Subject: 500 kg robot arm for our line-builder customers

Hello,

We supply handling equipment to builders of forging and press lines, who fit it into their own cells. They keep asking for a floor-mounted six-axis robot arm that lifts heavy parts. We expect to take 600 a year, and aim for a works cost of €40,000 each without the control cabinet.

It must carry 500 kg at a reach of 2,826 mm, measured to the wrist centre. The load's centre of gravity lies up to 350 mm ahead of the tool flange and 300 mm off its axis. Cells run three shifts, with the load in the hand for about a third of each cycle. Repeatability should be ±0.1 mm.

Travel and speed, from the base outward:
- A1: ±185°, 90°/s
- A2: −130° to +20° (0° level in front, −90° upright), 80°/s
- A3: −100° to +144° from straight, 75°/s
- A4: ±350°, 90°/s
- A5: ±120°, 83°/s
- A6: ±350°, 130°/s

The halls are at 10 to 50 °C, and the arm must meet IP65. The wrist works in spray and hot scale. The arm may weigh 2,700 kg at most, because of the cranes on site.

Some interfaces are fixed:
- Tools fit an ISO 9409-1 flange with a 200 mm pitch circle.
- Our floor plates have eight M24 anchors on a 984 mm circle, in four pairs 90° apart, with 25° between the two of a pair.
- Our 400 V cabinet holds the drives. It plugs in at the back of the foot with a 24B heavy-duty power connector and a nine-pin M23 data connector, plus an M8 earth.

Any motor must be exchangeable on site without taking the arm apart, and the axis must then find its old zero again.

Please tell us how you would build it.

Regards

## Design

**What 500 kg asks of the joints**

The load weighs 4.9 kN. I place the flange 290 mm from the wrist centre, so the load's lever about A5 is √(640² + 300²) = 707 mm.

| Axis | Weight asks | Drive gives, rated / peak |
|---|---|---|
| A6 | 4.9 × 0.30 = 1.5 kNm | 1.8 / 5.4 |
| A4, A5 | 4.9 × 0.707 = 3.5 kNm, plus the wrist's own weight | 3.6 / 10.8 |
| A3 | 4.9 × 1.73 = 8.5 kNm, plus about 1.8 for the arm | 10.8 / 32.4 |
| A2 | 4.9 × 3.03 = 14.9 kNm, plus about 10 for the arm | 11.1 / 33.6 |
| A1 | acceleration only | 11.1 / 33.6 |

**Reach and the chain of links**

1. *Lengths.* A2 stands 500 mm ahead of A1. The link arm is 1,300 mm, and the forearm 1,025 mm with a 55 mm drop: 500 + 1,300 + √(1,025² + 55²) = 2,826 mm.

2. *A drive at each main joint.* A rod linkage could keep the A3 motor low on the column. It reaches a dead point within 180° of travel, though, and A3 needs 244°. So the A3 motor sits at the elbow.

**Keeping A2 to an ordinary drive**

3. *A counterbalance.* A2 needs about 25 kNm. Covering that with the drive alone takes a gear unit more than twice as large. A cylinder between the column and a heel on the link arm gives up to 14 kNm instead. Its 80 mm bore and 40 mm rod leave 3,770 mm², so 120 to 183 bar gives 45 to 69 kN.

4. *Gas, not coil springs.* The rod travels about 370 mm between those forces. A spring of that rate stores 37 kJ at full stretch. At 1.55 J/cm³ (700 MPa in shear) that is about 185 kg of wire, over half of the mass still free. Two 2.8 l accumulators do the work.

5. *One main motor, three times.* With the counterbalance, A1 and A2 take the same bought 273:1 cycloidal reducer, and A1 to A3 the same 48 Nm motor: 48 × 273 × 0.85 = 11.1 kNm. This serves the price, though A2 outgrows it at both extremes. The reducers' own main bearings carry the links, so no separate slewing bearings are needed. Eighteen M16 screws on a 300 mm circle hold each A1 and A2 carrier. Peak torque asks 33.6 / (18 × 0.15) = 12.4 kN of friction from each, and a class 12.9 screw gives about 18.

**A wrist without wires**

6. *Wrist motors behind the elbow.* Three 20 kg motors at the wrist would add 0.6 kNm to A3 and lose 0.2 kNm of balance behind it. That makes 11.1 kNm against 10.8 rated. Their cables would also have to cross the spray and scale.

7. *Three shafts, one inside another.* The middle motor drives a 20 mm shaft directly. The outer two drive a 35 and a 50 mm tube through toothed belts. Bevel gears and two more belts carry A5 and A6 past the wrist's joint. With no cable there, A4 and A6 need no hard stops.

8. *Room for heat.* Over the 900 mm from the rear bearing to the wrist's gear unit, an aluminium forearm grows 900 × 10 × 10⁻⁶ × 50 = 0.45 mm more than the steel A5 tube for a 50 K rise. The tube is located in the fork, and its rear bearing floats.

**More than one turn at the base**

9. *Trailing stop.* A fixed stop cannot allow 370°. Near the end of travel a dog on the base takes a slider along, which meets a buffer at about 186°. The harness lies in a rolling loop 1,600 mm long inside the drum.

**Iron where it must be stiff, aluminium where it hangs out**

10. *Castings.* The base, column, link arm, fork and swivel housing are hollow shapes with seats for the gear units, and most hold oil. Welding them means many plates, long seams and stress relief on every arm. At 600 a year a pattern is soon paid for, so they are sand cast in ductile iron. This is the second choice that the price decides.

11. *Aluminium forearm.* Each 100 kg at the elbow costs A2 100 × 9.81 × 1.3 = 1.3 kNm, and A2 has about 0.3 left in front at 20 °C. Iron is 2.6 times as heavy, so the forearm is A356.

**Making**

- Iron castings, forearm and oval cover: sand castings, cored where hollow, generally with 1.5° draft and 3 mm of stock on milled seats. The link arm is too long for the mills, so its seats are ground from 0.45 mm.
- Drum, skirt, connector panel, cable guard and brackets: laser-cut sheet, rolled or bent.
- Wrist tubes and long shafts: cut from stock, keyseated, ground, with hardened journals where needles run directly on them.
- Short shafts, round cover, flange, pins and gland: turned. Gear block and converter box: milled.
- Counterbalance: a turned eye and barrel and a cast manifold, welded together; the bore is honed afterwards.
- Bought: six reducers, six motors with brake and resolver, bearings, seals, belts, bevel gears, accumulators, buffers and gauge cartridges.

**Assembly and service**

1. Anchor the base; fit the A1 reducer, connector panel and drum.
2. Lower the column on, and drop the A1 motor through the roof hatch.
3. Hang the link arm with its A2 reducer; the A2 motor enters from the other side.
4. Fit the forearm and the A3 motor.
5. Build the wrist on the bench and slide it in with its shafts. Then fit pulleys, belts and rear motors.
6. Pin on the counterbalance and charge it.
7. Lay the harness, fill with oil, and zero.

Every motor comes out outward. The arm must be propped first, as the brakes are in the motors; at A2 also against rising, since the counterbalance can lift an empty arm. The A2 motor brings its pinion with it, so that oil is drained first. The outer wrist motors need the middle one and the bearing disc behind it out, since their belts pass through its opening. On each axis a gauge cartridge stands over a V notch at a fixed reference angle.

**Check against the brief**

- Reach: met, 2,826 mm.
- 500 kg: missed at both extremes. With the load overhead behind, A2 needs about 11.6 kNm against 11.1 rated, though far under peak. In front it has 0.3 to spare, but gas charged at 20 °C loses 14 × 10/293 = 0.5 kNm at 10 °C. A4 and A5 have almost nothing left at the full offset, and A3 only 10.8 − 10.3 = 0.5 kNm, so the finished wrist and forearm must be weighed and their losses measured. A2 needs a larger motor and reducer, sized for both poses with the gas at 10 and at 50 °C; that costs mass, and the drive it shares with A1.
- Duty: to be tested. At the cables' continuous 18 A, A1 to A3 give 11.1 × 18/28 = 7.1 kNm, and at 9 A, A4 and A5 about 2.8. A long hold at full stretch is not covered: the motor cables must be thicker, unless the worked-out cycle stays within these currents. The gear units' life in three shifts is still to be calculated.
- Travel: met; the stops lie 0.75 to 1.5° beyond every limit that has one.
- Speeds: to be tested. The fastest motor turns at 15 × 273 = 4,095 rpm. Lifting full load at 80°/s takes about 18 kW from an 8 kW motor, so only briefly.
- Repeatability: to be tested.
- Mass: met as drawn, 2,385 kg. The larger A2 drive and thicker castings may add 315 kg at most, and must be weighed.
- IP65 at 10 to 50 °C: missed at the two cabinet sockets, whose backs lie open inside the foot; the rest is to be tested, at the wrist with hot scale on its lip seals and buffers. The foot has drain holes and the column is open at the hatch, so each motor, plug and box must seal by itself. Both sockets need a gasketed housing behind the panel, clear of the rolling cable loop, with a sealed entry for each cable and the earth lead.
- Tool flange: met at its 200 mm circle, 125 mm bore, 12 mm pin hole, eleven M12 threads and rim. The rim is turned to the standard's 250 mm; at 254 mm it would not enter a tool's recess made for that size.
- Anchors: met, eight M24 on 2 × 492 = 984 mm, in four pairs 25° wide.
- Cabinet plugs: met in type and place; the buyer must still give the cabinet's pin layout and data protocol.
- Motor exchange and zeroing: exchange is met, under the conditions above; how closely each axis finds its old zero must be measured.
- 600 a year: castings and bought drives suit it.
- Works cost: not costed, which must be done against the €40,000 before release. The castings, the bought reducers and the main motor that A1 and A3 still share serve it; the larger A2 drive adds to it.

Weak spots, each open until it is put right:

- The moving cable loops of A1 to A3 bend tighter than such cables usually allow, down to about 48 mm in the drum. They must be re-laid to the radius the cable maker allows in constant motion, perhaps in a taller drum, as the anchors leave no room for a wider one: a broken core can bare live copper or cut a motor's earth.
- 0.45 mm of grinding stock is little for a sand casting. The link arm's seats need 3 mm too, and a boring mill long enough for it.
- Some forearm bosses 28 to 34 mm thick are fed through thinner walls and may be porous; they need chills or their own feeders.
- At full acceleration I estimate 110 MPa in the fork's neck and 121 MPa in the column's haunch, against a fatigue limit of 134. Both are to be tested. The haunch keeps a factor of only 134/121 = 1.1, and a break drops the load. Both sections must be thickened to reach at least the usual 1.5 under the larger A2 drive's peak, so at most 134/1.5 = 89 MPa; a heavier fork also loads A2 and A3.
- Some short cast edges need brushing before paint.
- The corner where the upper A2 buffer's abutment meets the column is sharp; it sees only compression, but needs a cast fillet.

**Not yet safe to hang 500 kg on**

None of these changes is in the model that follows yet. All hold up its release: castings, cable loops and sockets for safety, the A2 drive and, if the cycle needs them, thicker motor cables to meet the brief.

design.py (build123d, millimetres) builds the pieces and their assembly, and ends with product, the parts list, where each made piece names the folder of its shop programs. Its other words: bodies: what moves as one, the first standing still; joins: how the copies of a body hold; joints: a tree, each at 0 in the pose drawn; stops: copies that meet at the end of a range; loops: pins that close a linkage; couples: gears, screws, belts and cables; followers: pushed along until they touch; order: each copy with the way it comes from, and how far; show: about six seconds of the product at work; stands: false if it is held, hung or bolted down; mounted: what a wall, door or bench holds; pushed: stays until it is moved on; slings: cloth or cord fast to two bodies; yearly: how many are made in a year; spec: the ratings, loads, sizes and flows of such a product; drives: what moves each axis; tools: tool points with their payload; harnesses: wires and cables with their ends, holds and runs, cut to length. Part 1 of 5:

FILE: design.py
"""Six-axis heavy industrial robot: 500 kg at a reach of 2826 mm."""

import math
from bisect import bisect
from collections import namedtuple
from functools import cache
from itertools import accumulate

from build123d import *


# ---------------------------------------------------------------- axes and pose
A2_OUT, A2_UP, LINK, FORE, DROP, HAND = 500, 1045, 1300, 1025, 55, 290
A1, A2, A3, A5 = 69, -105, 82, 6
LIMITS = {"A1": (-185, 185), "A2": (-130, 20), "A3": (-100, 144), "A4": (-350, 350), "A5": (-120, 120), "A6": (-350, 350)}
DRAFT = math.tan(math.radians(1.5))
STOCK = 3  # left on cast faces that are milled
GRINDING = 0.45  # the link arm is longer than any mill's table, so its seats get no more stock than a wheel takes
PRESS, PLAY, PILOT_PLAY = 0.012, 0.04, 0.16  # on a diameter: a ground k5 seat; the play of small and of large pilots
ALU_PRESS, SEAL_PRESS, RUBBER = 0.2, 0.25, 1.025  # on a diameter: aluminium in iron or steel, a shaft seal; rubber over the size of its hole


def facing(origin, axis, across=None):
    """A plane at origin whose normal is axis."""
    return Plane(origin, x_dir=across or ((0, 1, 0) if abs(axis[0]) > 0.9 else (1, 0, 0)), z_dir=axis)


def polar(radius, angle, centre=(0, 0)):
    return centre[0] + radius * math.cos(math.radians(angle)), centre[1] + radius * math.sin(math.radians(angle))


def ring(radius, count, first=0):
    return [polar(radius, first + 360 * k / count) for k in range(count)]


def box(u0, u1, v0, v1, *radius):
    """The corners of a rectangle."""
    return [(u0, v0, *radius), (u1, v0, *radius), (u1, v1, *radius), (u0, v1, *radius)]


def oval(u0, r0, u1, r1):
    """The corners of the band round two circles on the u axis."""
    touch = 90 + math.degrees(math.asin((r1 - r0) / (u1 - u0)))
    ends = ((u1, r1, 0, touch / 2), (u0, r0, 180, 90 - touch / 2))
    return [(*polar(r / math.cos(math.radians(half)), way + side * half, (u, 0)), r) for u, r, way, half in ends for side in (-1, 1)]


def beyond(radius, angle, length):
    """The point this far along the tangent from a point of a circle."""
    return polar(length, angle + 90, polar(radius, angle))


def sector(inner, outer, half, straight, *radius):
    """The corners of a piece of a ring about the u axis, which runs on straight at both ends."""
    middle = lambda r: (r / math.cos(math.radians(half)), 0, r)
    end = lambda r, side: (*beyond(r, side * half, side * straight), *radius)
    return [end(outer, -1), middle(outer), end(outer, 1), end(inner, 1), middle(inner), end(inner, -1)]


X, Y, Z, BACK, RIGHT, DOWN = (1, 0, 0), (0, 1, 0), (0, 0, 1), (-1, 0, 0), (0, -1, 0), (0, 0, -1)
SIDE = Plane.XZ  # outlines seen from the link arm's side; heights on it count toward -y

# ---------------------------------------------------------------- holes, screws and seats
# Cap screws and studs are class 12.9. Every thread is set with threadlocker, and the joints of the oil baths and covers with flange sealant
PITCH = {3: 0.5, 4: 0.7, 6: 1, 8: 1.25, 10: 1.5, 12: 1.75, 14: 2, 16: 2, 24: 3}
CLEARANCE = {3: 3.4, 4: 4.5, 6: 6.6, 8: 9, 10: 11, 12: 13.5, 14: 15.5, 16: 17.5, 24: 25}
CAP_HEAD = {3: (5.5, 2.5), 4: (7, 3), 6: (10, 5), 8: (13, 6), 10: (16, 8), 12: (18, 10), 14: (21, 12), 16: (24, 14)}  # ISO 4762: head, key
Hole = namedtuple("Hole", "on d depth thread flat reamed", defaults=(0, False, False))  # on: its mouth, facing out; thread: depth tapped
Bolts = namedtuple("Bolts", "on spots size length grip")  # on: the face under the heads
Seat = namedtuple("Seat", "on radius bore depth height", defaults=(0, 0, STOCK + 1))  # a machined face with a chamfered bore


def spot(on, u=0, v=0, height=0):
    return Plane(on.from_local_coords((u, v, height)), x_dir=on.x_dir, z_dir=on.z_dir)


def carried(bolts, on):
    """A unit's bolts, in the frame of the link that carries the unit."""
    return bolts._replace(on=Plane(on.location * bolts.on.location))


def clear(bolts):
    return [Hole(spot(bolts.on, *s), CLEARANCE[bolts.size], bolts.grip + 1) for s in bolts.spots]


def sunk(bolts, d, depth):
    return [Hole(spot(bolts.on, *s, depth), d, depth, flat=True) for s in bolts.spots]


def thread(on, size, depth):
    return Hole(on, size, depth + 2 * PITCH[size], depth)


def tapped(bolts, through=0):
    depth = (through or bolts.length - bolts.grip) + 2 * PITCH[bolts.size]
    return [thread(spot(bolts.on, *s, -bolts.grip), bolts.size, depth) for s in bolts.spots]


def reaming(hole):
    return 0 if not hole.reamed else 0.2 if hole.d <= 13 else 0.5


def spot_face(on, d, depth):
    return Hole(on.offset(depth), d, depth, flat=True)


def swung(on, angle):
    return Plane(on.location * Rot(0, 0, angle))


# ---------------------------------------------------------------- end stops and zeroing
Buffer = namedtuple("Buffer", "d h stud")
ARM_BUFFER, A1_BUFFER, A5_BUFFER, BUFFER_STUD_L = Buffer(63, 40, 12), Buffer(50, 32, 10), Buffer(40, 20, 8), 12
OVERRUN = 1.5  # degrees from the controller's limit to the buffer
# With its axis at zero (A2 at -90, A3 at 90), a cartridge's plunger stands over a V notch on the other link, and a probe feels the lowest point
GAUGE_THREAD, LONG_GAUGE, SHORT_GAUGE, GAUGE_GAP = 12, 36, 12, 2
NOTCH_PIN_D, NOTCH_PIN_L, NOTCH = 10, 50, 1.5
GAUGE_ARM, GAUGE_ARM_T = box(-83, 12, -12, 12, 6), 6
GAUGE_ARM_BOLTS = Bolts(Plane.XY, [(-60, 0), (-75, 0)], 6, 16, GAUGE_ARM_T)


def abutment(on, radius, angle, sense, offset):
    """The face under a buffer, offset beyond the radius at angle; sense is +1 for a striker that comes anticlockwise."""
    side = swung(on, angle)
    return Plane(side.from_local_coords((radius, sense * offset, 0)), x_dir=side.x_dir, z_dir=side.y_dir * -sense)


def buffer_threads(buffer, seats):
    return [thread(on, buffer.stud, BUFFER_STUD_L + 3) for on in seats]


def gauge_thread(on, wall=LONG_GAUGE):
    return thread(on, GAUGE_THREAD, wall + 4)


def notch_pin_hole(top, proud):
    return Hole(top.offset(-proud), NOTCH_PIN_D, NOTCH_PIN_L - proud + 2, reamed=True)


# ---------------------------------------------------------------- bought drive units
# A reducer's origin lies on its carrier's face, with the unit below; top and seat are the two faces of the case's flange.
Reducer = namedtuple("Reducer", "ratio kg flange_r body_r carrier_r length top seat spigot_r spigot_h input_r case_bolts carrier_bolts rated")
Motor = namedtuple("Motor", "size length pilot shaft bolts kg stall peak")


def level(z):
    return Plane.XY.offset(z)


def groups(radius, count, step):
    """Three groups of bolts, one over each post of a carrier."""
    return [polar(radius, post + step * (k - (count - 1) / 2)) for post in (60, 180, 300) for k in range(count)]


CARRIER_GRIP, CARRIER_SPOT_D = 33, 26  # the carrier screws of A1 and A2 bear on spot faces inside the column
MAIN_GEAR = Reducer(273, 230, 250, 218, 190, 210, 35, 70, 130, 36, 22.5, Bolts(level(-35), ring(234, 24, 7.5), 16, 60, 35),
    Bolts(level(CARRIER_GRIP), groups(150, 6, 13), 16, 60, CARRIER_GRIP), 11200)
A3_GEAR = Reducer(273, 135, 205, 178, 155, 192, 80, 110, 60, 8, 22.5, Bolts(level(-80), ring(192, 24, 7.5), 12, 60, 30),
    Bolts(level(36), ring(128, 24, 7.5), 16, 60, 36), 10800)
A4_GEAR = Reducer(161, 30, 143, 118, 102, 100, 25, 40, 40, 5, 31, Bolts(level(-25), ring(131, 20, 9), 10, 40, 15),
    Bolts(facing((0, 0, -84), DOWN), groups(72, 3, 18), 14, 110, 84), 3600)
A5_GEAR = Reducer(121, 31, 143, 118, 102, 100, 25, 40, 40, -6, 20, Bolts(level(-25), ring(131, 16, 11.25), 10, 35, 15),
    Bolts(level(37), ring(86, 20, 9), 10, 55, 37), 3600)
A6_GEAR = Reducer(111, 20, 119, 92, 80, 102, 22, 40, 30, 4, 18, Bolts(level(-22), ring(105, 16, 11.25), 8, 35, 18),
    Bolts(level(8), ring(50, 12, 15), 12, 25, 8), 1800)
CRANK_CIRCLE, LOBES, THROW = 0.55, 39, 1.5  # cranks' circle as a share of the carrier's radius
MAIN_DOWEL_R, MAIN_DOWEL, A5_DOWEL_R = 234, -30, 131  # two dowel holes in the flange of a main reducer, and of the A5 reducer
# Three slotted spring pins to ISO 8752 carry A4's torque into the fork, 43 kN each at peak against 85 in shear; they give where the holes miss
A4_DOWELS, DOWEL_D, DOWEL_L, DOWEL_WALL, DOWEL_SLOT = ring(84, 3), 16, 32, 3, 2
CARRIER_FILLER = Hole(facing((-20, 110, MAIN_GEAR.spigot_h), Z), 16, 102, 16)  # fills and vents a main reducer, above its upper bearing
MAIN_MOTOR = Motor(184, 290, 180, 32, Bolts(facing((0, 0, -16), DOWN), ring(107.5, 4, 45), 12, 35, 16), 43, 48, 150)  # IEC flange FF215
WRIST_MOTOR = Motor(144, 210, 130, 20, Bolts(facing((0, 0, -15), DOWN), ring(82.5, 4, 45), 10, 35, 15), 20, 20, 60)  # IEC flange FF165 with slots, hollow shaft
SOCKETS = {"power": (-22, 13), "signal": (22, 10)}  # on a motor's side: place across, radius (M23 and M17)
EFFICIENCY = 0.85

# ---------------------------------------------------------------- timing belts of the wrist axes, HTD 8M to ISO 13050
BELT_PITCH, CORD_HEIGHT, BELT_W, BELT_T = 8, 0.686, 20, 2.2  # the cord and the belt's back stand this high over a pulley's tips
GROOVE_DEPTH, GROOVE_R, GROOVE_FLANK, TIP_R = 3.6, 2.63, 7, 1
SMALL_Z, LARGE_Z, PULLEY_W, ROLLER_R = 22, 30, 24, 35
SMALL_R, LARGE_R = (round(teeth * BELT_PITCH / math.tau - CORD_HEIGHT, 2) for teeth in (SMALL_Z, LARGE_Z))
BELTS = {"Motor": 520, "A5": 784, "A6": 640}


def pulleys(span, roller=None):
    """Centre and radius of each wheel that a belt's toothed side runs round, anticlockwise; a roller on its back counts negative."""
    return [((0, 0), LARGE_R), *([(roller, -ROLLER_R - BELT_T)] if roller else []), ((-span, 0), SMALL_R)]


def wraps(wheels, height):
    """Centre, radius, first angle and sweep of the belt on each wheel, at a height over the pulleys' tips."""
    leaves = [math.degrees(math.atan2(b[1] - a[1], b[0] - a[0]) - math.acos((ra - rb) / math.dist(a, b))) for (a, ra), (b, rb) in zip(wheels, wheels[1:] + wheels)]
    return [(centre, r + height, leaves[k - 1], (leaves[k] - leaves[k - 1]) % math.copysign(360, r)) for k, (centre, r) in enumerate(wheels)]


def cord_length(wheels):
    arcs = wraps(wheels, CORD_HEIGHT)
    return sum(r * math.radians(sweep) + math.dist(polar(r, a + sweep, c), polar(r1, a1, c1)) for (c, r, a, sweep), (c1, r1, a1, _) in zip(arcs, arcs[1:] + arcs))


def fitted(wheels_at, length, slack, tight):
    """The setting, between a slack and a tight one, at which a belt of this length is taut."""
    while abs(tight - slack) > 1e-4:
        middle = (slack + tight) / 2
        slack, tight = (middle, tight) if cord_length(wheels_at(middle)) < length else (slack, middle)
    return round(tight, 2)


# ---------------------------------------------------------------- base (its +x is the robot's front)
FOOT_R, FOOT_H, FOOT_LIFT, FLOOR_Z = 513, 128, 4, 38
PAD_R, PAD_W, PAD_H, NICHE_W = 525, 304, 42, 270
ANCHORS = Bolts(level(PAD_H), [polar(492, pad + side * 12.5) for pad in (0, 90, 180, 270) for side in (-1, 1)], 24, PAD_H, PAD_H)
WINDOW = (195, 372, 42, 106)  # from and to beside the middle plane, sill, lintel
DRUM_R, DRUM_T, DRUM_LOW, DRUM_TOP, SKIRT_GAP = 435, 4, FOOT_H + 1, 566, 0.5
A1_Z = 572
BASE_SEAT = Seat(level(A1_Z - MAIN_GEAR.seat), 258, 2 * MAIN_GEAR.body_r, 20)
BRACKET_T, BRACKET_W, BRACKET_H, BRACKET_FOOT, BRACKET_ANGLES = 4, 24, 122, 62, (0, 120, 240)
BRACKET_R, DRUM_SCREW_Z = DRUM_R - DRUM_T - 0.2, 142
BRACKET_BOLTS = Bolts(level(BRACKET_T), [(-28, 0), (-48, 0)], 8, 20, BRACKET_T)
BRACKETS = [facing((*polar(BRACKET_R, a), FLOOR_Z), Z, (*polar(1, a), 0)) for a in BRACKET_ANGLES]
# Connector panel behind a window at the back of the drum
PANEL, PANEL_W, PANEL_H = facing((-416, 0, FLOOR_Z), Z, BACK), 220, 240
PANEL_BOLTS = Bolts(level(BRACKET_T), [(-40, -80), (-40, 80)], 8, 20, BRACKET_T)
MOTOR_INLET, DATA_INLET, EARTH_STUD = (-25, 150), (60, 195), (-25, 205)
INLET_BOLTS = Bolts(facing((5, *MOTOR_INLET), X), [(u, v) for u in (-65, 65) for v in (-16, 16)], 4, 10, 5)  # Han 24B bulkhead housing
DRUM_WINDOW, DRUM_SEAM, DRUM_GAP = (196, 150, 262), 150, 2
LOOP_END = (360, 50)  # radius and angle at which the A1 cable loop is held, on the tub's floor and under the column
TUB_HOLDERS = [facing((*polar(r, a), FLOOR_Z), Z, (*polar(1, a), 0)) for r, a in ((340, 110), LOOP_END)]
PLUG_RIB, BATH_FLOOR = 272, A1_Z - MAIN_GEAR.length - 7  # a rib on the pedestal, with the drain of the A1 oil bath
BASE_PLUG = thread(facing((0, DRAFT * (BATH_FLOOR + 12) - PLUG_RIB, BATH_FLOOR + 12), (0, -1, DRAFT)), 16, 46)
# A1's trailing stop: past 173 degrees a dog on the base takes a slider under the column along, and at 186 that meets a buffer
DOG_AT, DOG_R, DOG_W, DOG_H, DOG_FOOT = swung(level(A1_Z - MAIN_GEAR.top), MAIN_DOWEL), 268, 32, 36, 20
DOG_BOLTS = Bolts(level(DOG_FOOT), [polar(MAIN_DOWEL_R, 15 * k - 22.5) for k in range(4)], 16, 80, DOG_FOOT + MAIN_GEAR.case_bolts.grip)
A1_CASE_BOLTS = MAIN_GEAR.case_bolts._replace(spots=MAIN_GEAR.case_bolts.spots[:-len(DOG_BOLTS.spots)])
SLIDER_R, SLIDER_W, SLIDER_H, SLIDER_END, SLIDER_PLAY, SLIDER_NOSE = 319, 66, 52, 4, 0.3, 252
SLIDER_HALF, SLIDER_TRAVEL = 9, 13  # degrees
GUIDE_AT, GUIDE_R, GUIDE_H, GUIDE_WALL = swung(level(A1_Z + 3), MAIN_DOWEL + 180), 382, 64, 26
GUIDE_HALF, GUIDE_END = SLIDER_HALF + SLIDER_TRAVEL, SLIDER_END + A1_BUFFER.h
GUIDE = sector(DOG_R + 2, GUIDE_R, GUIDE_HALF, GUIDE_END + GUIDE_WALL, 16)
GUIDE_BOLTS = Bolts(facing((0, 0, -GUIDE_H), DOWN), [*(polar(GUIDE_R - 15, a) for a in (-16, 0, 16)),
    *(beyond(SLIDER_R + u, side * GUIDE_HALF, side * (GUIDE_END + GUIDE_WALL / 2)) for u in (-19, 19) for side in (-1, 1))], 12, 80, GUIDE_H)
A1_STOPS = [abutment(level(-SLIDER_H / 2), SLIDER_R, side * GUIDE_HALF, side, GUIDE_END) for side in (-1, 1)]

# ---------------------------------------------------------------- column
PLATE_R, PLATE_LOW, PLATE_TOP, COLUMN_WALL = 447, 577, 600, 24
COLUMN_FLOOR, A2_FACE = A1_Z + MAIN_GEAR.spigot_h, 45
COLUMN_SIDE = [(320, 560), (425, 648), (555, 748), (682, 868), (752, 1045), (678, 1223), (500, 1297), (340, 1250), (120, 1116), (-80, 988), (-220, 948),
    (-380, 942), (-520, 942)]
COLUMN_PLANS = {590: [(800, 190), (500, 275), (200, 352), (-60, 355), (-265, 245), (-372, 0), (-345, -220), (-275, -390)],
                900: [(800, 195), (500, 275), (200, 320), (-80, 320), (-320, 235), (-435, 0), (-448, -210), (-425, -390)],
                1330: [(800, 120), (500, 170), (200, 190), (-80, 190), (-320, 130), (-435, -40), (-450, -220), (-430, -390)]}
WEB_FRONT, WEB_REAR = (150, -215), (-480, -345)
COLUMN_WEB = [(900, -A2_FACE), (176, -A2_FACE, 24), (*WEB_FRONT, 130), WEB_REAR, (-480, -500), (900, -500)]
OVAL_AT, OVAL_SIZE, OVAL_TILT = (456, 1042), (230, 172), 30
BEAD_W, BEAD_H, NAME_PAD, NAME_PAD_H = 26, 9, swung(spot(SIDE, 92, 763), -15), 4
REAR_PORT = (-262, 868, 30)
HATCH = [(168, -15, 120), (168, 200, 90), (-250, 215, 140), (-385, -20, 150), (-370, -215, 50), (105, -170, 90)]  # opening over the A1 motor
# A haunch under the roof takes the hatch's front edge down into the A2 wall
HAUNCH, HAUNCH_X = [(-36, 1141), (-36, 940), (20, 1085, 100), (170, 1118), (170, 1133)], (160, 190)
A1_CARRIER = facing((0, 0, A1_Z), Z, (*polar(1, 205), 0))
A2_CARRIER = facing((A2_OUT, -A2_FACE, A2_UP), Y, BACK)
COLUMN_A1_SEAT = Seat(facing((0, 0, A1_Z), DOWN), 200, 2 * MAIN_GEAR.spigot_r, MAIN_GEAR.spigot_h + 1)
COLUMN_A2_SEAT = Seat(facing(A2_CARRIER.origin, RIGHT), 200, 2 * MAIN_GEAR.spigot_r, MAIN_GEAR.spigot_h + 1)
PIVOT, BALANCE_Y, PIN_D, PIVOT_WALL = (-355, 878), 450, 50, 68
PIVOT_SEAT = Seat(spot(SIDE, *PIVOT, 392), 76, PIN_D, 70)
BUSH_D, CONDUIT_D, LOOP_D, BUNDLE_D = 72, 50, 37, 29
RISER = (-55, 284)  # where the harness comes up through the plate
UNDER_HOLDER = facing((*polar(*LOOP_END), PLATE_LOW), DOWN, (*polar(-1, LOOP_END[1]), 0))
WEB_WAY = (Vector(*WEB_FRONT) - Vector(*WEB_REAR)).normalized()
WEB_EXIT = facing(Vector(*WEB_REAR, 695) + WEB_WAY * 200, (WEB_WAY.Y, -WEB_WAY.X, 0), tuple(WEB_WAY))
GUARD_T, GUARD_BACK, GUARD_LEG = 3, 160, 110
GUARD_BOLTS = Bolts(level(GUARD_T), [(50, -55), (50, 55)], 8, 20, GUARD_T)
PLATE_HOLDER = facing((30, -470, 624), RIGHT, Z)
PLATE_EAR = spot(swung(level(PLATE_TOP), 152), 462)
A1_GAUGE = spot(swung(level(PLATE_LOW + LONG_GAUGE), MAIN_DOWEL), MAIN_DOWEL_R)
A2_GAUGE = spot(swung(facing((A2_OUT, LONG_GAUGE - A2_FACE, A2_UP), Y), MAIN_DOWEL), -MAIN_DOWEL_R)
# Resolver converter box on the column's floor
BOX_AT, BOX_L, BOX_W, BOX_H, BOX_WALL, BOX_FLOOR, LID_T = facing((190, 196, COLUMN_FLOOR), Z), 150, 160, 36, 9, 5, 2
BOX_BOLTS = Bolts(level(BOX_FLOOR), [(0, -45), (0, 45)], 6, 16, BOX_FLOOR)
LID_BOLTS = Bolts(level(BOX_H + LID_T), [(u, v) for u in (-62, 62) for v in (-75.5, 75.5)], 4, 10, LID_T)
BOARD_L, BOARD_W, BOARD_T, BOARD_X, POST_H = 80, 138, 1.6, 22, 10
BOARD_HOLES = [(u, v) for u in (-16, 34) for v in (-63, 63)]
PORTS, ENTRY_Z, SIGNAL_D = [18 * k for k in range(-3, 4)], 21, 6.8
PORT_OF = dict(zip(("A1", "A3", "A4", "A5", "A6", "data", "A2"), PORTS))
# Micro-Fit sockets: 43045-0800 for the resolvers, and 43045-0600, with one peg, for the data lead that carries 24 V
PEG_HOLES = [(4.6 - BOARD_L / 2, y + aside) for name, y in PORT_OF.items() for aside in ((0,) if name == "data" else (-2.35, 2.35))]

# ---------------------------------------------------------------- link arm (origin on A2, z toward A3)
# z; front, rear; outer and inner face; front and rear edge of the flat band; depth of the rear flank
LINK_ROWS = [(-130, 205, 345, 545, 300, 125, 320, 30), (-10, 238, 332, 548, 296, 135, 300, 30), (120, 228, 292, 551, 284, 120, 235, 36),
             (255, 205, 250, 552, 280, 100, 160, 48), (400, 186, 220, 552, 293, 86, 112, 56), (550, 173, 198, 549, 301, 76, 92, 58),
             (700, 165, 184, 542, 303, 72, 84, 58), (850, 163, 176, 529, 303, 74, 86, 56), (1000, 169, 175, 508, 301, 88, 100, 52),
             (1150, 181, 182, 474, 297, 112, 116, 48), (LINK, 188, 188, 420, 293, 130, 130, 38.1)]
LINK_WALL, HUB_R, HUB_FACE, HOOD_R, HOOD_ENDS, SCOOP_Z = 25, 254, 382, 280, (-31, 112), 35
HUB_SEAT = Seat(facing((0, -A2_FACE - MAIN_GEAR.seat, 0), Y), HUB_R + 1, 2 * MAIN_GEAR.body_r, 16)
A3_FACE, DISH_R = 285, 160
HEAD_SEAT = Seat(facing((0, -A3_FACE, LINK), Y), 170, 2 * A3_GEAR.spigot_r, 10)
DISH_SEAT = Seat(spot(SIDE, 0, LINK, A3_FACE + A3_GEAR.carrier_bolts.grip), 144, height=1)
DISH_LAND, DISH_RELIEF = (115, 141), 0.5  # a ground ring under the heads of the A3 carrier screws
HEEL, HEEL_R, HEEL_GAP = (-240, -25), 88, 100
HEEL_FACE = spot(SIDE, *HEEL, 538)
HEEL_BORE, HEEL_SEAT = Hole(HEEL_FACE, PIN_D - 0.5, 187), Seat(HEEL_FACE, PIN_D / 2, PIN_D, 185)
HEEL_BOSS_R, HEEL_BOSS_L = 52, 80  # carries the heel pin's inner end, and keeps its bore blind to the A2 oil bath
CAP_R, CAP_T = 64, 6
CAP_BOLTS = Bolts(level(CAP_T), ring(52, 6), 6, 16, CAP_T)
LINK_INLET, LINK_OUTLET = (-45, -450, SCOOP_Z), (0, -402, 1095)
LINK_PADS = [facing((-62, -543, 205), RIGHT), facing((-24, -514, 990), (0, -0.985, 0.174))]
LINK_CAP = facing((15, -299, 890), Y)
SCOOP_HOLDER = facing((LINK_INLET[0], -415, -10), RIGHT)
STOP_R, LUG_HALF, LUG_FACE = 262, 35, 150
LINK_LEVEL_PLUG = Hole(facing((polar(305, -45)[0], -215, polar(305, -45)[1]), (1, 0, -1), Y), 16, 86, 16)
LINK_PLUG = thread(facing((0, -325, -HUB_R - 2), DOWN), 16, 40)
LINK_FILLER = thread(spot(SIDE, 25, -8, HUB_FACE + 16), 16, 44)
A2_STOP_R, A2_STOP_PLANE, A2_ABUTMENT_H = 288, spot(SIDE, A2_OUT, A2_UP, 102), 34
A2_STRIKES = [(HOOD_ENDS[1] - 90 - LIMITS["A2"][0] + OVERRUN, 1), (HOOD_ENDS[0] - 90 - LIMITS["A2"][1] - OVERRUN, -1)]
A2_STOPS = [abutment(A2_STOP_PLANE, A2_STOP_R, *strike, ARM_BUFFER.h) for strike in A2_STRIKES]

# ---------------------------------------------------------------- forearm (origin on A3, x toward the wrist)
# x; bottom, top; right, left; fullness
FORE_ROWS = [(-296, -300, 190, -88, 88, 7), (-215, -298, 188, -95, 91, 6), (-120, -270, 184, -112, 97, 5), (0, -238, 174, -128, 105, 4.4),
             (120, -217, 155, -134, 115, 3.8), (240, -204, 131, -136, 127, 3), (370, -198, 105, -139, 137, 2.3), (500, -196, 86, -141, 141, 2)]
FORE_WALL, FORE_BACK, FORE_R, ELBOW_R, A4_X = 17, -293, 143, 210, 660
FORE_AXIS = facing((0, 0, -DROP), X)
FORE_A3_SEAT = Seat(SIDE.offset(A3_FACE - A3_GEAR.seat), 213, 2 * A3_GEAR.body_r, 18)
PINION_SEAT = Seat(SIDE.offset(90), 50, 75, 24)
FORE_A4_SEAT = Seat(FORE_AXIS.offset(A4_X - A4_GEAR.seat), FORE_R + 2, 2 * A4_GEAR.body_r, 18)
A3_MOTOR_SEAT = Seat(facing((0, 95, 0), Y), 129, MAIN_MOTOR.pilot, 27, 26)
MOTOR_PITCH = fitted(pulleys, BELTS["Motor"], 140, 170)
FLAT_HALF, FLAT_L = 86, 40
BELT_SETTING = 3  # the outer motors slide this far each way in oblong seats and slots, to take their belts on and tension them
WRIST_MOTOR_SEATS = [Seat(facing((FORE_BACK, 0, -DROP + k * MOTOR_PITCH), BACK), 68, WRIST_MOTOR.pilot, 5 if k else 12) for k in (1, -1, 0)]  # A4, A5, A6
MOTOR_BORES = [*(seat._replace(on=spot(seat.on, 0, side * BELT_SETTING)) for seat in WRIST_MOTOR_SEATS[:2] for side in (-1, 1)), WRIST_MOTOR_SEATS[2]]
BELT_CAP = facing((-244, -97, -DROP), RIGHT)  # a key reaches the tube pulleys' set screws through it, and a gauge the belts
BRIDGE_SEAT = Seat(facing((-214, 0, -DROP), BACK), 46, 80, 16)  # carries the outer wrist tube
BULKHEAD_SEAT = Seat(FORE_AXIS.offset(552), 42, 68, 9)  # closes the A4 oil bath
A3_STRIKES, A3_ABUTMENT = [(LIMITS["A3"][1] - 180 + OVERRUN, 1), (LIMITS["A3"][0] + 180 - OVERRUN, -1)], LUG_HALF + ARM_BUFFER.h
A3_STOPS = [abutment(SIDE.offset(182), STOP_R, *strike, A3_ABUTMENT) for strike in A3_STRIKES]
# Behind each A3 buffer a plate stands on a rib, whose toe runs out into the elbow's ring
A3_RIB = [(200, 25), (228, A3_ABUTMENT), (296, A3_ABUTMENT), (296, 140, 30), (30, 205)]
A3_PLATE = [(170, A3_ABUTMENT), (296, A3_ABUTMENT), (296, 120, 16), (150, 140)]
A3_RIB_FOOT, A3_RIB_TOP, A3_PLATE_TOP = 124, 171, 216
RIM_R, RIM_FACE = 284, 142
FORE_CAP = facing((299, 138, -58), Y)
ARCH_HOLDER = facing((310, -70, 140), Z)
TOP_HOLDER = facing((40, 45, 178), Z, Y)
SIDE_HOLDER = facing((-185, 100, 60), Y)
A3_GAUGE, A4_GAUGE = facing((0, LONG_GAUGE - RIM_FACE, -STOP_R), Y), facing((A4_X + 12, 0, -DROP - FORE_R - 3 - GAUGE_ARM_T), DOWN)
A3_NOTCH = facing((0, -RIM_FACE - GAUGE_GAP, LINK - STOP_R), Y, Z)  # on the link arm
LEAK_PLUG = thread(facing((236, 0, -212), DOWN), 16, 31)  # drains the dry belt room
LEAK_WALL = 15  # under a cored sump, which keeps the plug's boss as thin as the wall
FORE_PLUG = thread(facing((-150, -142, 150), (-1, 0, 1), Y), 16, 36)
A4_PLUG = thread(facing((572, 0, -DROP - FORE_R - 2), DOWN), 16, 27)  # fills and drains the A4 oil bath

# ---------------------------------------------------------------- wrist (origin at the wrist centre)
# x; right, left; half height; fullness
FORK_ROWS = [(-342, -119, 119, 119, 2), (-285, -128, 131, 118, 2.3), (-228, -145, 153, 119, 2.8), (-171, -160, 179, 125, 3.6),
             (-114, -168, 196, 133, 4.6), (-57, -170, 202, 139, 5.4), (0, -170, 202, 141, 5.6)]
FORK_WALL, ROOT_R, CHEEK_LEFT, CHEEK_RIGHT = 14, 123, 145, 126
CROTCH = [(200, -200), (-266, -200), (-150, 0, 30), (-266, 200), (200, 200)]
NECK_FILLET = 45  # where the left cheek, which carries the A5 reducer, leaves the crotch
CASE, CASE_RIM, CASE_FACE, CASE_FLOOR = (-266, 72, 0, 97), 14, 190, 141  # the belt case: rear centre and radius, front centre and radius
COVER_H, COVER_ROOM = 27, 20
ROOT_SEAT = Seat(facing((A4_X - FORE, 0, 0), BACK), ROOT_R + 2, 80, 26)
TRUNNION_SEAT = Seat(SIDE.offset(CASE_FLOOR), 68, 80, 16)
ROUND_SEAT = Seat(facing((0, 174, 0), Y), 100, 80, 30)
TAIL_SEAT = Seat(facing((-186, 0, 0), BACK), 21, 26, 22)  # carries the A6 shaft beyond its bevel
TRUNNION_BOLTS = Bolts(SIDE.offset(CASE_FLOOR + 8), [polar(54, a) for a in (-120, -40, 40, 120)], 8, 20, 8)
A4_NOTCH = facing(A4_GAUGE.offset(-SHORT_GAUGE - GAUGE_GAP).origin - Vector(FORE, 0, -DROP), DOWN)
A5_GAUGE = facing((-A5_DOWEL_R, CHEEK_LEFT + 2 + LONG_GAUGE, 0), Y)
A5_NOTCH = A5_GAUGE.offset(-LONG_GAUGE - GAUGE_GAP)  # on the swivel housing
ROOT_FLUTES = [Hole(spot(ROOT_SEAT.on, *s), 14, 22, flat=True) for s in ring(ROOT_R + 3, 20, 9)]
FORK_PLUG = thread(facing((-290, 0, 121), Z), 16, 24)
NOSE_R, SWIVEL_HUB_R, A6_X = 122, 84, 262
SWIVEL_A5_SEAT = Seat(facing((0, CHEEK_LEFT - A5_GEAR.seat, 0), Y), 146, 2 * A5_GEAR.body_r, 16, 19)
SWIVEL_SIDE_SEAT = Seat(SIDE.offset(122), 88, 125, 35)
NOSE_SEAT = Seat(Plane.YZ.offset(A6_X - A6_GEAR.seat), NOSE_R + 2, 2 * A6_GEAR.body_r, 74)
A5_STOPS = [abutment(SIDE, 178, side * (LIMITS["A5"][1] + OVERRUN / 2), side, NOSE_R + A5_BUFFER.h) for side in (-1, 1)]  # sunk in the fork's crotch
SKIRT_R = 117
A6_GAUGE = facing((A6_X - 10, -SKIRT_R - GAUGE_GAP - SHORT_GAUGE, 0), RIGHT)
SWIVEL_PLUG = thread(facing((0, 0, 137), Z), 16, 26)
# Tool flange to ISO 9409-1-200: rim 250, pitch circle 200, M12, pilot 125 H7, pin hole 12 H7
FLANGE_R, FLANGE_T, TOOL_SPOTS, TOOL_PILOT = 125, HAND - A6_X, ring(100, 12, 90), 125
# The wrist's shafts, bevels, pulleys and belts
SHAFT_D, CENTRE_HOLE, INNER_TUBE, OUTER_TUBE = 20, 3, (35, 25), (50, 39)
JOURNAL, SLIDING, RELIEF = 19.99, 19.97, 0.2  # h5 under needles, f6 in a motor or pinion; between its seats the outer tube is this much smaller, the inner h7
NEEDLE_D, NEEDLE_W, CUP_PRESS, LEAD_IN = 26, 20, 0.06, (1.7, 3)  # HK 2020, whose drawn cup is oversize until pressed in; the cone that takes a seal's lip on to a shaft
HUB_SCREW, BEVEL_LOCK, COLLAR_W, THRUST_T = 6, 46, 14, 4  # a set screw holds each hub along its shaft
Key = namedtuple("Key", "name h seat way")
KEY_W, KEY_L, KEY, LOW_KEY = 6, 20, Key("Key", 6, 3.5, 2.8), Key("Low key", 4, 2.5, 1.7)  # DIN 6885-1, and -3 for the thin tubes; 75 MPa at most at rated torque
BEVEL_M, BEVEL_Z, BEVEL_TOE, BEVEL_BACK = 3, 22, 22, 53
REAR_BELT = {"A4": -242, "A5": -270}  # where the pulleys start, along the forearm
SIDE_BELT = {"A5": 180, "A6": 152}  # and out from the wrist's middle plane
APEX = {"A5": -280, "A6": -204}
STUB_X = FORE_BACK - 32
BLOCK_R, BLOCK_IN, BLOCK_OUT = 37, BEVEL_BACK, CASE_FLOOR + 8
BLOCK_PAD = box(-256, -178, -52, 52, 8)
BLOCK_TOP = [(-318, -38, 38), (-272, -38, 14), (-256, -52, 8), (-166, -52, 20), (-166, 52, 20), (-256, 52, 8), (-272, 38, 14), (-318, 38, 38)]
BLOCK_BOLTS = Bolts(level(BLOCK_OUT), [(u, v) for u in (-246, -188) for v in (-45, 45)], 6, 16, 8)
ROLLER_HUB, ECCENTRIC, ROLLER_X = 17, 5, {"A5": -142, "A6": -92}
ROLLER_Z = {axis: fitted(lambda z: pulleys(-APEX[axis], (x, z)), BELTS[axis], 60, 10) for axis, x in ROLLER_X.items()}
ROLLERS = {axis: spot(SIDE, x - ECCENTRIC, ROLLER_Z[axis], SIDE_BELT[axis] - 1) for axis, x in ROLLER_X.items()}
ROLLER_BOLT = Bolts(level(13), [(0, 0)], 10, 25, 13)
RING_PLAY = 0.025  # between an outer ring and its H7 bore, filled with retaining compound unless the ring floats
BEARINGS = {"6004": (20, 42, 12), "6304": (20, 52, 15), "6007": (35, 62, 14), "6307": (35, 80, 21), "6009": (45, 75, 16), "6010": (50, 80, 16),
    "6016": (80, 125, 22), "NKI35": (35, 50, 20), "SL04 5010": (50, 80, 40)}
SEALS = {"A3 shaft seal": (45, 75, 7), "A4 shaft seal": (50, 68, 8), "Tube seal": (35, 50, 7), "Inner seal": (20, NEEDLE_D, 4), "Cross shaft seal": (20, 52, 7),
         "Pivot seal": (35, 62, 7), "Trunnion seal": (80, 125, 12)}
SEAL_ROOM = 8  # outside the bearings of the gear block and the trunnion


def case_outline(inset=0):
    return oval(CASE[0], CASE[1] - inset, CASE[2], CASE[3] - inset)


def cover_spots():
    rear, front = CASE[1] - CASE_RIM / 2, CASE[3] - CASE_RIM / 2
    (x0, z0), (x1, z1) = polar(rear, 95, (CASE[0], 0)), polar(front, 95)
    half = [polar(front, 19), polar(front, 57), *((x1 + (x0 - x1) * k / 4, z1 + (z0 - z1) * k / 4) for k in range(5)), polar(rear, 150, (CASE[0], 0))]
    return half + [(x, -z) for x, z in reversed(half)]


COVER_BOLTS, COVER_SPOT_D = Bolts(level(15), cover_spots(), 6, 25, 15), 16
COVER_SPOT_FACES = sunk(COVER_BOLTS, COVER_SPOT_D, STOCK)

# ---------------------------------------------------------------- counterbalance (origin on its rear pivot, x along the rod)
EYE_R, EYE_W, BARREL_D, BARREL_FROM, BARREL_TO = 82, 110, 96, 55, 466
BORE_D, ROD_D, ROD_L, PISTON_L, STUD_L = 80, 40, 448, 28, 32  # charged to 120 bar (45 kN); 183 bar (69 kN) at full stroke
MANIFOLD_FROM, MANIFOLD_BAR, MANIFOLD_L, MANIFOLD_R, NECK_R, MANIFOLD_ARM, MANIFOLD_W, JACKET_D = 385, 52, 100, 70, 68, 182, 64, 102
VESSEL_R, VESSEL_OFF, GALLERY = 86, 140, 30
GLAND_T, GLAND_SPIGOT, GLAND_END, CUFF_R = 12, 15, 20, 36
GLAND_BOLTS = Bolts(level(GLAND_T), ring(59.5, 10, 18), 8, 25, GLAND_T)
ROD_EYE_R, ROD_EYE_W, ROD_EYE_L = 58, 48, 95
SEAL_RAMP = (2.3, 4)  # 30 degree lead-in of the barrel and the rod
GAUGE_PORT, BLEED_PORT, VALVE_PORT = (facing((STOCK - MANIFOLD_W / 2, y, GALLERY), BACK) for y in (112, -92, -130))  # each on a spot face
GALLERY_ENDS = [facing((0, side * (MANIFOLD_ARM - STOCK), GALLERY), (0, side, 0)) for side in (1, -1)]
VESSEL_PORTS = [facing((0, side * VESSEL_OFF, 0), DOWN) for side in (1, -1)]


# ---------------------------------------------------------------- features
def outline(corners):
    """A closed wire through corners (u, v), or (u, v, radius) where they are rounded."""
    points, runs = [Vector(*c[:2]) for c in corners], []
    for k, (corner, p) in enumerate(zip(corners, points)):
        if len(corner) < 3:
            runs.append([p])
            continue
        a, b = (points[k - 1] - p).normalized(), (points[(k + 1) % len(points)] - p).normalized()
        half = math.acos(a.dot(b)) / 2
        leg, sag = corner[2] / math.tan(half), corner[2] / math.sin(half) - corner[2]
        runs.append([p + a * leg, p + (a + b).normalized() * sag, p + b * leg])
    edges = []
    for run, after in zip(runs, runs[1:] + runs[:1]):
        if len(run) == 3:
            edges.append(Edge.make_three_point_arc(*run))
        if (after[0] - run[-1]).length > 1e-6:
            edges.append(Edge.make_line(run[-1], after[0]))
    return Wire(edges)


def slab(corners, low, high, on=Plane.XY, mode=Mode.ADD):
    """Extrudes an outline from low to high along the plane's normal."""
    return extrude(on.offset(low) * Face(outline(corners)), high - low, dir=on.z_dir, mode=mode)


def turned(profile, on=Plane.XY, mode=Mode.ADD):
    """Revolves a profile (radius, height) about the plane's normal."""
    return revolve(on * (Plane.XZ * Face(outline(profile))), Axis(on.origin, on.z_dir), mode=mode)


def lofted(wires, mode=Mode.ADD, ruled=False):
    return add(Solid.make_loft(wires, ruled), mode=mode)


def full_oval(u0, u1, v0, v1, fullness):
    """A section between an ellipse (fullness 2) and a box, widest at v = 0 and drafted from there."""
    middle, half, edges = (u0 + u1) / 2, (u1 - u0) / 2, []
    for high in (v1, v0):
        lean, fine = DRAFT * abs(high), []
        for k in range(401):
            cos, rise = math.cos(k * math.pi / 400), math.sin(k * math.pi / 400) ** (2 / fullness) if k < 400 else 0
            fine.append(Vector(middle + (half - lean * rise) * math.copysign(abs(cos) ** (2 / fullness), cos), high * rise))
        run = [0, *accumulate((b - a).length for a, b in zip(fine, fine[1:]))]
        spots = [(bisect(run, s := run[-1] * k / 14) - 1, s) for k in range(1, 14)]
        points = [fine[0], *(fine[i] + (fine[i + 1] - fine[i]) * ((s - run[i]) / (run[i + 1] - run[i])) for i, s in spots), fine[-1]]
        ways = [Vector(-lean, way * high).normalized() * (run[-1] / 14) for way in (1, -1)]
        edges.append(Edge.make_spline(points, ways, parameters=list(range(15)), scale=False))
    return Wire(edges)


def curved(points, *corners, inset=0):
    """A smooth curve through points, moved to its left by inset, and closed by straight lines through corners."""
    curve = Edge.make_spline([Vector(*p) for p in points])
    if inset:
        curve = Edge.make_spline([curve @ (k / 24) + Vector(Z).cross(curve % (k / 24)) * inset for k in range(25)])
    ends = [curve @ 1, *(Vector(*c) for c in corners), curve @ 0]
    return Wire([curve, *(Edge.make_line(a, b) for a, b in zip(ends, ends[1:]))])


def post(on, radius, low, high, mode=Mode.ADD):
    return turned(box(0, radius, low, high), on, mode)


def boss(on, radius, depth):
    """A cast boss that widens from its face down into the wall."""
    return turned([(0, 0), (radius, 0, 2), (radius + depth / 5, -depth), (0, -depth)], on)


def pad(on, u0, u1, half, depth):
    """A cast pad that widens from its face down into the wall."""
    return lofted([on.offset(-z) * outline(box(u0 - z / 5, u1 + z / 5, -half - z / 5, half + z / 5, 4)) for z in (0, depth)], ruled=True)


def machined(*seats, chamfer=1):
    """Cuts all the seats at once; they must not overlap."""
    tools = []
    for s in seats:
        r = s.bore / 2
        mouth = [(r + chamfer, 0), (r, -chamfer)] if chamfer else [(r, 0)]
        profile = [(0, s.height), (s.radius, s.height), (s.radius, 0), *([*mouth, (r, -s.depth), (0, -s.depth)] if r else [(0, 0)])]
        tools.append(s.on * Solid.revolve(Plane.XZ * Face(outline(profile)), 360, Axis.Z))
    add(tools, mode=Mode.SUBTRACT)


def drilled(holes):
    tools = []
    for h in holes:
        r = (h.d - PITCH[h.d] if h.thread else h.d - reaming(h)) / 2
        mouth = [(h.d / 2, 0.5), *([(h.d / 2, -h.thread), (r, -h.thread)] if h.thread else [(h.d / 2, -h.depth)] if h.reamed else [])]
        profile = [(0, 0.5), *mouth, (r, -h.depth), (0, -h.depth - (0 if h.flat else 0.6 * r))]
        tools.append(h.on * Solid.revolve(Plane.XZ * Face(outline(profile)), 360, Axis.Z))
    add(tools, mode=Mode.SUBTRACT)


def key_of(d):
    return LOW_KEY if d in (INNER_TUBE[0], OUTER_TUBE[0]) else KEY


def key_planes(shaft):
    """Where each key meets the shaft's skin; x runs along the shaft."""
    return [facing((side * shaft.d / 2, 0, z), (side, 0, 0), Z) for z in shaft.keys for side in shaft.sides]


KEY_OUTLINE = box(-KEY_L / 2, KEY_L / 2, -KEY_W / 2, KEY_W / 2, KEY_W / 2)


def keyseats(shaft):
    for on in key_planes(shaft):
        slab(KEY_OUTLINE, -key_of(shaft.d).seat, 1, on, Mode.SUBTRACT)


def keyway(d, low, high, width=KEY_W, twin=False):
    reach = d / 2 + key_of(d).way
    slab(box(-reach if twin else 0, reach, -width / 2, width / 2), low, high, mode=Mode.SUBTRACT)


def notched(on, start, end):
    """A 90 degree reference notch along the plane's x axis."""
    lofted([on.offset(w - NOTCH) * outline(box(start - w, end + w, -w, w, w)) for w in (0.05, 2 * NOTCH)], Mode.SUBTRACT, True)


def broken(profile, size=0.5):
    """A turned profile (anticlockwise) with every outer corner chamfered."""
    out = []
    for k, p in enumerate(profile):
        a, b = (Vector(*q) - Vector(*p) for q in (profile[k - 1], profile[(k + 1) % len(profile)]))
        outer = p[0] > 0 and b.normalized().cross(a.normalized()).Z > 0.99 and min(a.length, b.length) > 2.2 * size
        out += [(p[0] + w.X * size / w.length, p[1] + w.Y * size / w.length) for w in (a, b)] if outer else [p]
    return out


# ---------------------------------------------------------------- base
BASE_HOLES = [*tapped(carried(MAIN_GEAR.case_bolts, level(A1_Z))), *tapped(carried(PANEL_BOLTS, PANEL)), BASE_PLUG,
              *(h for on in BRACKETS for h in tapped(carried(BRACKET_BOLTS, on)))]


def holder_bolts(on, d=CONDUIT_D):
    return Bolts(on.offset(8), [(-d / 2 - 12, 0), (d / 2 + 12, 0)], 6, 20, 8)


def pad_outline(inset):
    half = PAD_W / 2 - inset
    return [(440 + inset, -half, 5), (PAD_R - 14 - inset, -half, 12), (PAD_R + 6 - inset, 0, 700), (PAD_R - 14 - inset, half, 12), (440 + inset, half, 5)]


@cache
def base_casting():
    top, r = BASE_SEAT.on.origin.Z + STOCK, MAIN_GEAR.body_r
    with BuildPart() as base:
        # foot ring, cable tub, and the pedestal with the oil bath of the A1 reducer
        turned([(205, FOOT_LIFT), (FOOT_R, FOOT_LIFT), (FOOT_R - 1, 22, 8), (449, FOOT_H, 5), (DRUM_R + 4.5, FOOT_H), (DRUM_R + 2.5, FLOOR_Z, 2),
            (268, FLOOR_Z, 20), (254, top),
                (r - STOCK, top), (r - STOCK, top - 18), (r + 4, top - 24), (r + 4, BATH_FLOOR, 6), (0, BATH_FLOOR), (0, BATH_FLOOR - 18), (217, BATH_FLOOR - 18, 6)])
        lofted([level(z) * outline(box(DRAFT * z - 34, 34 - DRAFT * z, DRAFT * z - PLUG_RIB, -240, 4)) for z in (30, 400)], ruled=True)
        for angle in (0, 90, 180, 270):
            on = facing((0, 0, 0), Z, (*polar(1, angle), 0))
            niche = [(-NICHE_W / 2, PAD_H - 1, 10), (NICHE_W / 2, PAD_H - 1, 10), (NICHE_W / 2 + 6, 140), (-NICHE_W / 2 - 6, 140)]
            lofted([on * (Plane.YZ.offset(540) * outline(niche)), on * (facing((458, 0, 0), (1, 0, 0.05)) * outline(niche))], Mode.SUBTRACT, True)
            lofted([on.offset(z) * outline(pad_outline(inset)) for z, inset in ((-STOCK, 0.4), (FOOT_LIFT, 0), (PAD_H, 1.5))], ruled=True)
        for side in (-1, 1):
            slab(box(side * WINDOW[0], side * WINDOW[1], *WINDOW[2:], 8), 180, 600, Plane.YZ, Mode.SUBTRACT)
            slab(box(side * WINDOW[0], side * WINDOW[1], *WINDOW[2:], 8), -600, -180, Plane.YZ, Mode.SUBTRACT)
    return base.part


TUB_THREADS = [h for on in TUB_HOLDERS for h in tapped(holder_bolts(on, LOOP_D))]
DRAINS = [Hole(spot(level(FLOOR_Z), *s), 6.6, FLOOR_Z) for s in ring(400, 8, 11)]  # drain holes in the cable tub


def make_base():
    with BuildPart() as base:
        add(base_casting())
        post(Plane.XY, 600, -10, 0, Mode.SUBTRACT)
        machined(BASE_SEAT)
        drilled(clear(ANCHORS) + DRAINS + BASE_HOLES + TUB_THREADS)
    return base.part


SEAM = facing((0, 0, 0), Z, (*polar(1, DRUM_SEAM), 0))


def make_drum_skirt():
    """Closes the foot's windows below the drum."""
    with BuildPart() as skirt:
        turned(box(DRUM_R - DRUM_T, DRUM_R, FLOOR_Z, DRUM_LOW - SKIRT_GAP))
        slab(box(400, 450, -SKIRT_GAP / 2, SKIRT_GAP / 2), 0, 600, SEAM, Mode.SUBTRACT)
    return skirt.part


def make_drum():
    """The A1 cable loop rolls along its wall. It springs open at its rear seam (90 MPa), and comes off sideways to reach the cable loop and the A1 oil plugs."""
    with BuildPart() as drum:
        turned(box(DRUM_R - DRUM_T, DRUM_R, DRUM_LOW, DRUM_TOP))
        slab(box(400, 450, -DRUM_GAP / 2, DRUM_GAP / 2), 0, 600, SEAM, Mode.SUBTRACT)
        half = math.degrees(DRUM_WINDOW[0] / 2 / DRUM_R)
        slab([(0, 0), polar(500, 180 - half), polar(500, 180 + half)], *DRUM_WINDOW[1:], mode=Mode.SUBTRACT)
        drilled([Hole(on, CLEARANCE[8], 2 * DRUM_T) for on in DRUM_SCREWS])
    return drum.part


DRUM_SCREWS = [facing((*polar(DRUM_R, a), DRUM_SCREW_Z), (*polar(1, a), 0), Z) for a in BRACKET_ANGLES]
BRACKET_THREAD = thread(facing((0, 0, DRUM_SCREW_Z - FLOOR_Z), X), 8, 8)


def angle_section(foot, height, t):
    """A sheet bent square with an inner radius of one thickness; its outer corner is the origin."""
    return [(-foot, 0), (0, 0, 2 * t), (0, height), (-t, height), (-t, t, t), (-foot, t)]


def make_drum_bracket():
    with BuildPart() as bracket:
        slab(angle_section(BRACKET_FOOT, BRACKET_H, BRACKET_T), -BRACKET_W / 2, BRACKET_W / 2, SIDE)
        drilled([*clear(BRACKET_BOLTS), BRACKET_THREAD])
    return bracket.part


INLET_CUTOUT = box(MOTOR_INLET[0] - 56, MOTOR_INLET[0] + 56, MOTOR_INLET[1] - 18, MOTOR_INLET[1] + 18, 3)
PANEL_HOLES = [*tapped(INLET_BOLTS), Hole(facing((0, *DATA_INLET), X), 16.5, 6), thread(facing((0, *EARTH_STUD), X), 8, 8)]


def make_connector_panel():
    with BuildPart() as panel:
        slab(angle_section(BRACKET_FOOT, PANEL_H, BRACKET_T), -PANEL_W / 2, PANEL_W / 2, SIDE)
        slab(INLET_CUTOUT, -10, 10, Plane.YZ, Mode.SUBTRACT)
        drilled(clear(PANEL_BOLTS) + PANEL_HOLES)
    return panel.part


# ---------------------------------------------------------------- A1 stop, and the pieces for zeroing
def mirrored(half):
    return half + [(u, -v, *radius) for u, v, *radius in reversed(half)]


DOG = mirrored([(DOG_R - 0.5, DOG_W / 2, 2), (246.5, DOG_W / 2, 7.5), (*polar(253, 16), 160), (*polar(249, 27), 4), (*polar(219.5, 27), 4), (*polar(225.7, 13.5), 190)])
DOG_HOLES = [*clear(DOG_BOLTS._replace(grip=DOG_FOOT)), Hole(facing((MAIN_DOWEL_R, 0, DOG_H), Z), NOTCH_PIN_D, DOG_H + 2, reamed=True)]
SLIDER_RING = sector(SLIDER_R - SLIDER_W / 2 + SLIDER_PLAY, SLIDER_R + SLIDER_W / 2 - SLIDER_PLAY, SLIDER_HALF, SLIDER_END, SLIDER_END)
NOSE_ROOT = SLIDER_RING[4][0] - DOG_W / 2 * math.tan(math.radians(SLIDER_HALF))
SLIDER_BAR = [*SLIDER_RING[:4], (*SLIDER_RING[4][:2], 90), SLIDER_RING[5]]

SLIDER = [*SLIDER_RING[:4], (NOSE_ROOT, DOG_W / 2, 11), (SLIDER_NOSE, DOG_W / 2, 4), (SLIDER_NOSE, -DOG_W / 2, 4), (NOSE_ROOT, -DOG_W / 2, 11), SLIDER_RING[5]]
GUIDE_POCKET = sector(SLIDER_R - SLIDER_W / 2, SLIDER_R + SLIDER_W / 2, GUIDE_HALF, GUIDE_END, 7.5)
GUIDE_MOUTH = sector(DOG_R - 10, SLIDER_R - 18, SLIDER_TRAVEL, 32, 8)


def make_stop_dog():
    with BuildPart() as dog:
        slab(DOG, 0, DOG_H)
        for side in (-1, 1):
            slab(box(180, DOG_R, side * DOG_W / 2, side * 130), DOG_FOOT, DOG_H, mode=Mode.SUBTRACT)
        drilled(DOG_HOLES)
    return dog.part


def make_stop_slider():
    with BuildPart() as slider:
        slab(SLIDER, -DOG_H, -SLIDER_PLAY)
        slab(SLIDER_BAR, PLAY - SLIDER_H, -DOG_H)
    return slider.part


GUIDE_THREADS = [thread(facing(on.offset(-GUIDE_WALL).origin, tuple(-on.z_dir), Z), A1_BUFFER.stud, GUIDE_WALL + 4) for on in A1_STOPS]


def guide_face(inset=0):
    return sector(DOG_R + inset, GUIDE_R + 2 - inset, GUIDE_HALF, GUIDE_END + GUIDE_WALL + 2 - inset)


def guide_section(z, inner, outer, straight, inset):
    return level(z) * outline(sector(inner + inset, outer - inset, GUIDE_HALF, straight - inset, 16 - inset))


def guide_casting():
    outside, pocket = (DOG_R + 2, GUIDE_R, GUIDE_END + GUIDE_WALL), (SLIDER_R - SLIDER_W / 2, SLIDER_R + SLIDER_W / 2, GUIDE_END)
    with BuildPart() as guide:
        lofted([guide_section(rise - GUIDE_H - STOCK, *outside, DRAFT * rise) for rise in (0, GUIDE_H + 2 * STOCK)], ruled=True)
        lofted([guide_section(STOCK - depth, *pocket, STOCK + DRAFT * depth) for depth in (0, SLIDER_H)], Mode.SUBTRACT, True)
    return guide.part


def make_stop_guide():
    with BuildPart() as guide:
        add(guide_casting())
        slab(guide_face(), -GUIDE_H, 0, mode=Mode.INTERSECT)
        slab(GUIDE_POCKET, -SLIDER_H, 0, mode=Mode.SUBTRACT)
        slab(GUIDE_MOUTH, -DOG_H - 1, 0, mode=Mode.SUBTRACT)
        drilled(clear(GUIDE_BOLTS) + GUIDE_THREADS)
    return guide.part


NOTCH_PIN = broken(box(0, (NOTCH_PIN_D + 2 * PRESS) / 2, -NOTCH_PIN_L, 0), 1)
GAUGE_ARM_THREAD = gauge_thread(Plane.XY, GAUGE_ARM_T)


def make_notch_pin():
    with BuildPart() as pin:
        turned(NOTCH_PIN)
        notched(Plane.XY, -NOTCH_PIN_D, NOTCH_PIN_D)
    return pin.part


def make_gauge_arm():
    with BuildPart() as arm:
        slab(GAUGE_ARM, -GAUGE_ARM_T, 0)
        drilled([*clear(GAUGE_ARM_BOLTS), GAUGE_ARM_THREAD])
    return arm.part


# ---------------------------------------------------------------- column
def column_flank(inset=0):
    return Solid.make_loft([level(z) * curved(plan, (800, -400), inset=inset) for z, plan in COLUMN_PLANS.items()])


def oval_bead():
    """The rolled edge of the opening over the A2 motor."""
    with BuildPart(mode=Mode.PRIVATE) as bead:
        with BuildSketch(SIDE.offset(-60)):
            with Locations(OVAL_AT):
                Ellipse(*(r + BEAD_W - 4 for r in OVAL_SIZE), rotation=OVAL_TILT)
                Ellipse(*(r - 4 for r in OVAL_SIZE), rotation=OVAL_TILT, mode=Mode.SUBTRACT)
        extrude(amount=-400)
        add(column_flank(-BEAD_H), mode=Mode.INTERSECT)
        fillet(bead.faces().sort_by(Axis.Y)[-1].edges(), 6)
        add(column_flank(COLUMN_WALL + 3), mode=Mode.SUBTRACT)
    return bead.part


def column_hull(inset=0):
    """The column's body: the side outline, cut to the leaning plan."""
    with BuildPart(mode=Mode.PRIVATE) as hull:
        add(column_flank(inset))
        drafted = [(t, [(100 + (x - 100) * k, 700 + (z - 700) * k) for x, z in COLUMN_SIDE]) for t, k in ((-410, 0.965), (410, 1.03))]
        lofted([SIDE.offset(t) * curved(side, (-540, 500), inset=inset) for t, side in drafted], Mode.INTERSECT, True)
        if not inset:
            slab(COLUMN_WEB, 500, 1400, mode=Mode.SUBTRACT)
            fillet(hull.edges().sort_by(SortBy.LENGTH)[-1], 45)
    return hull.part
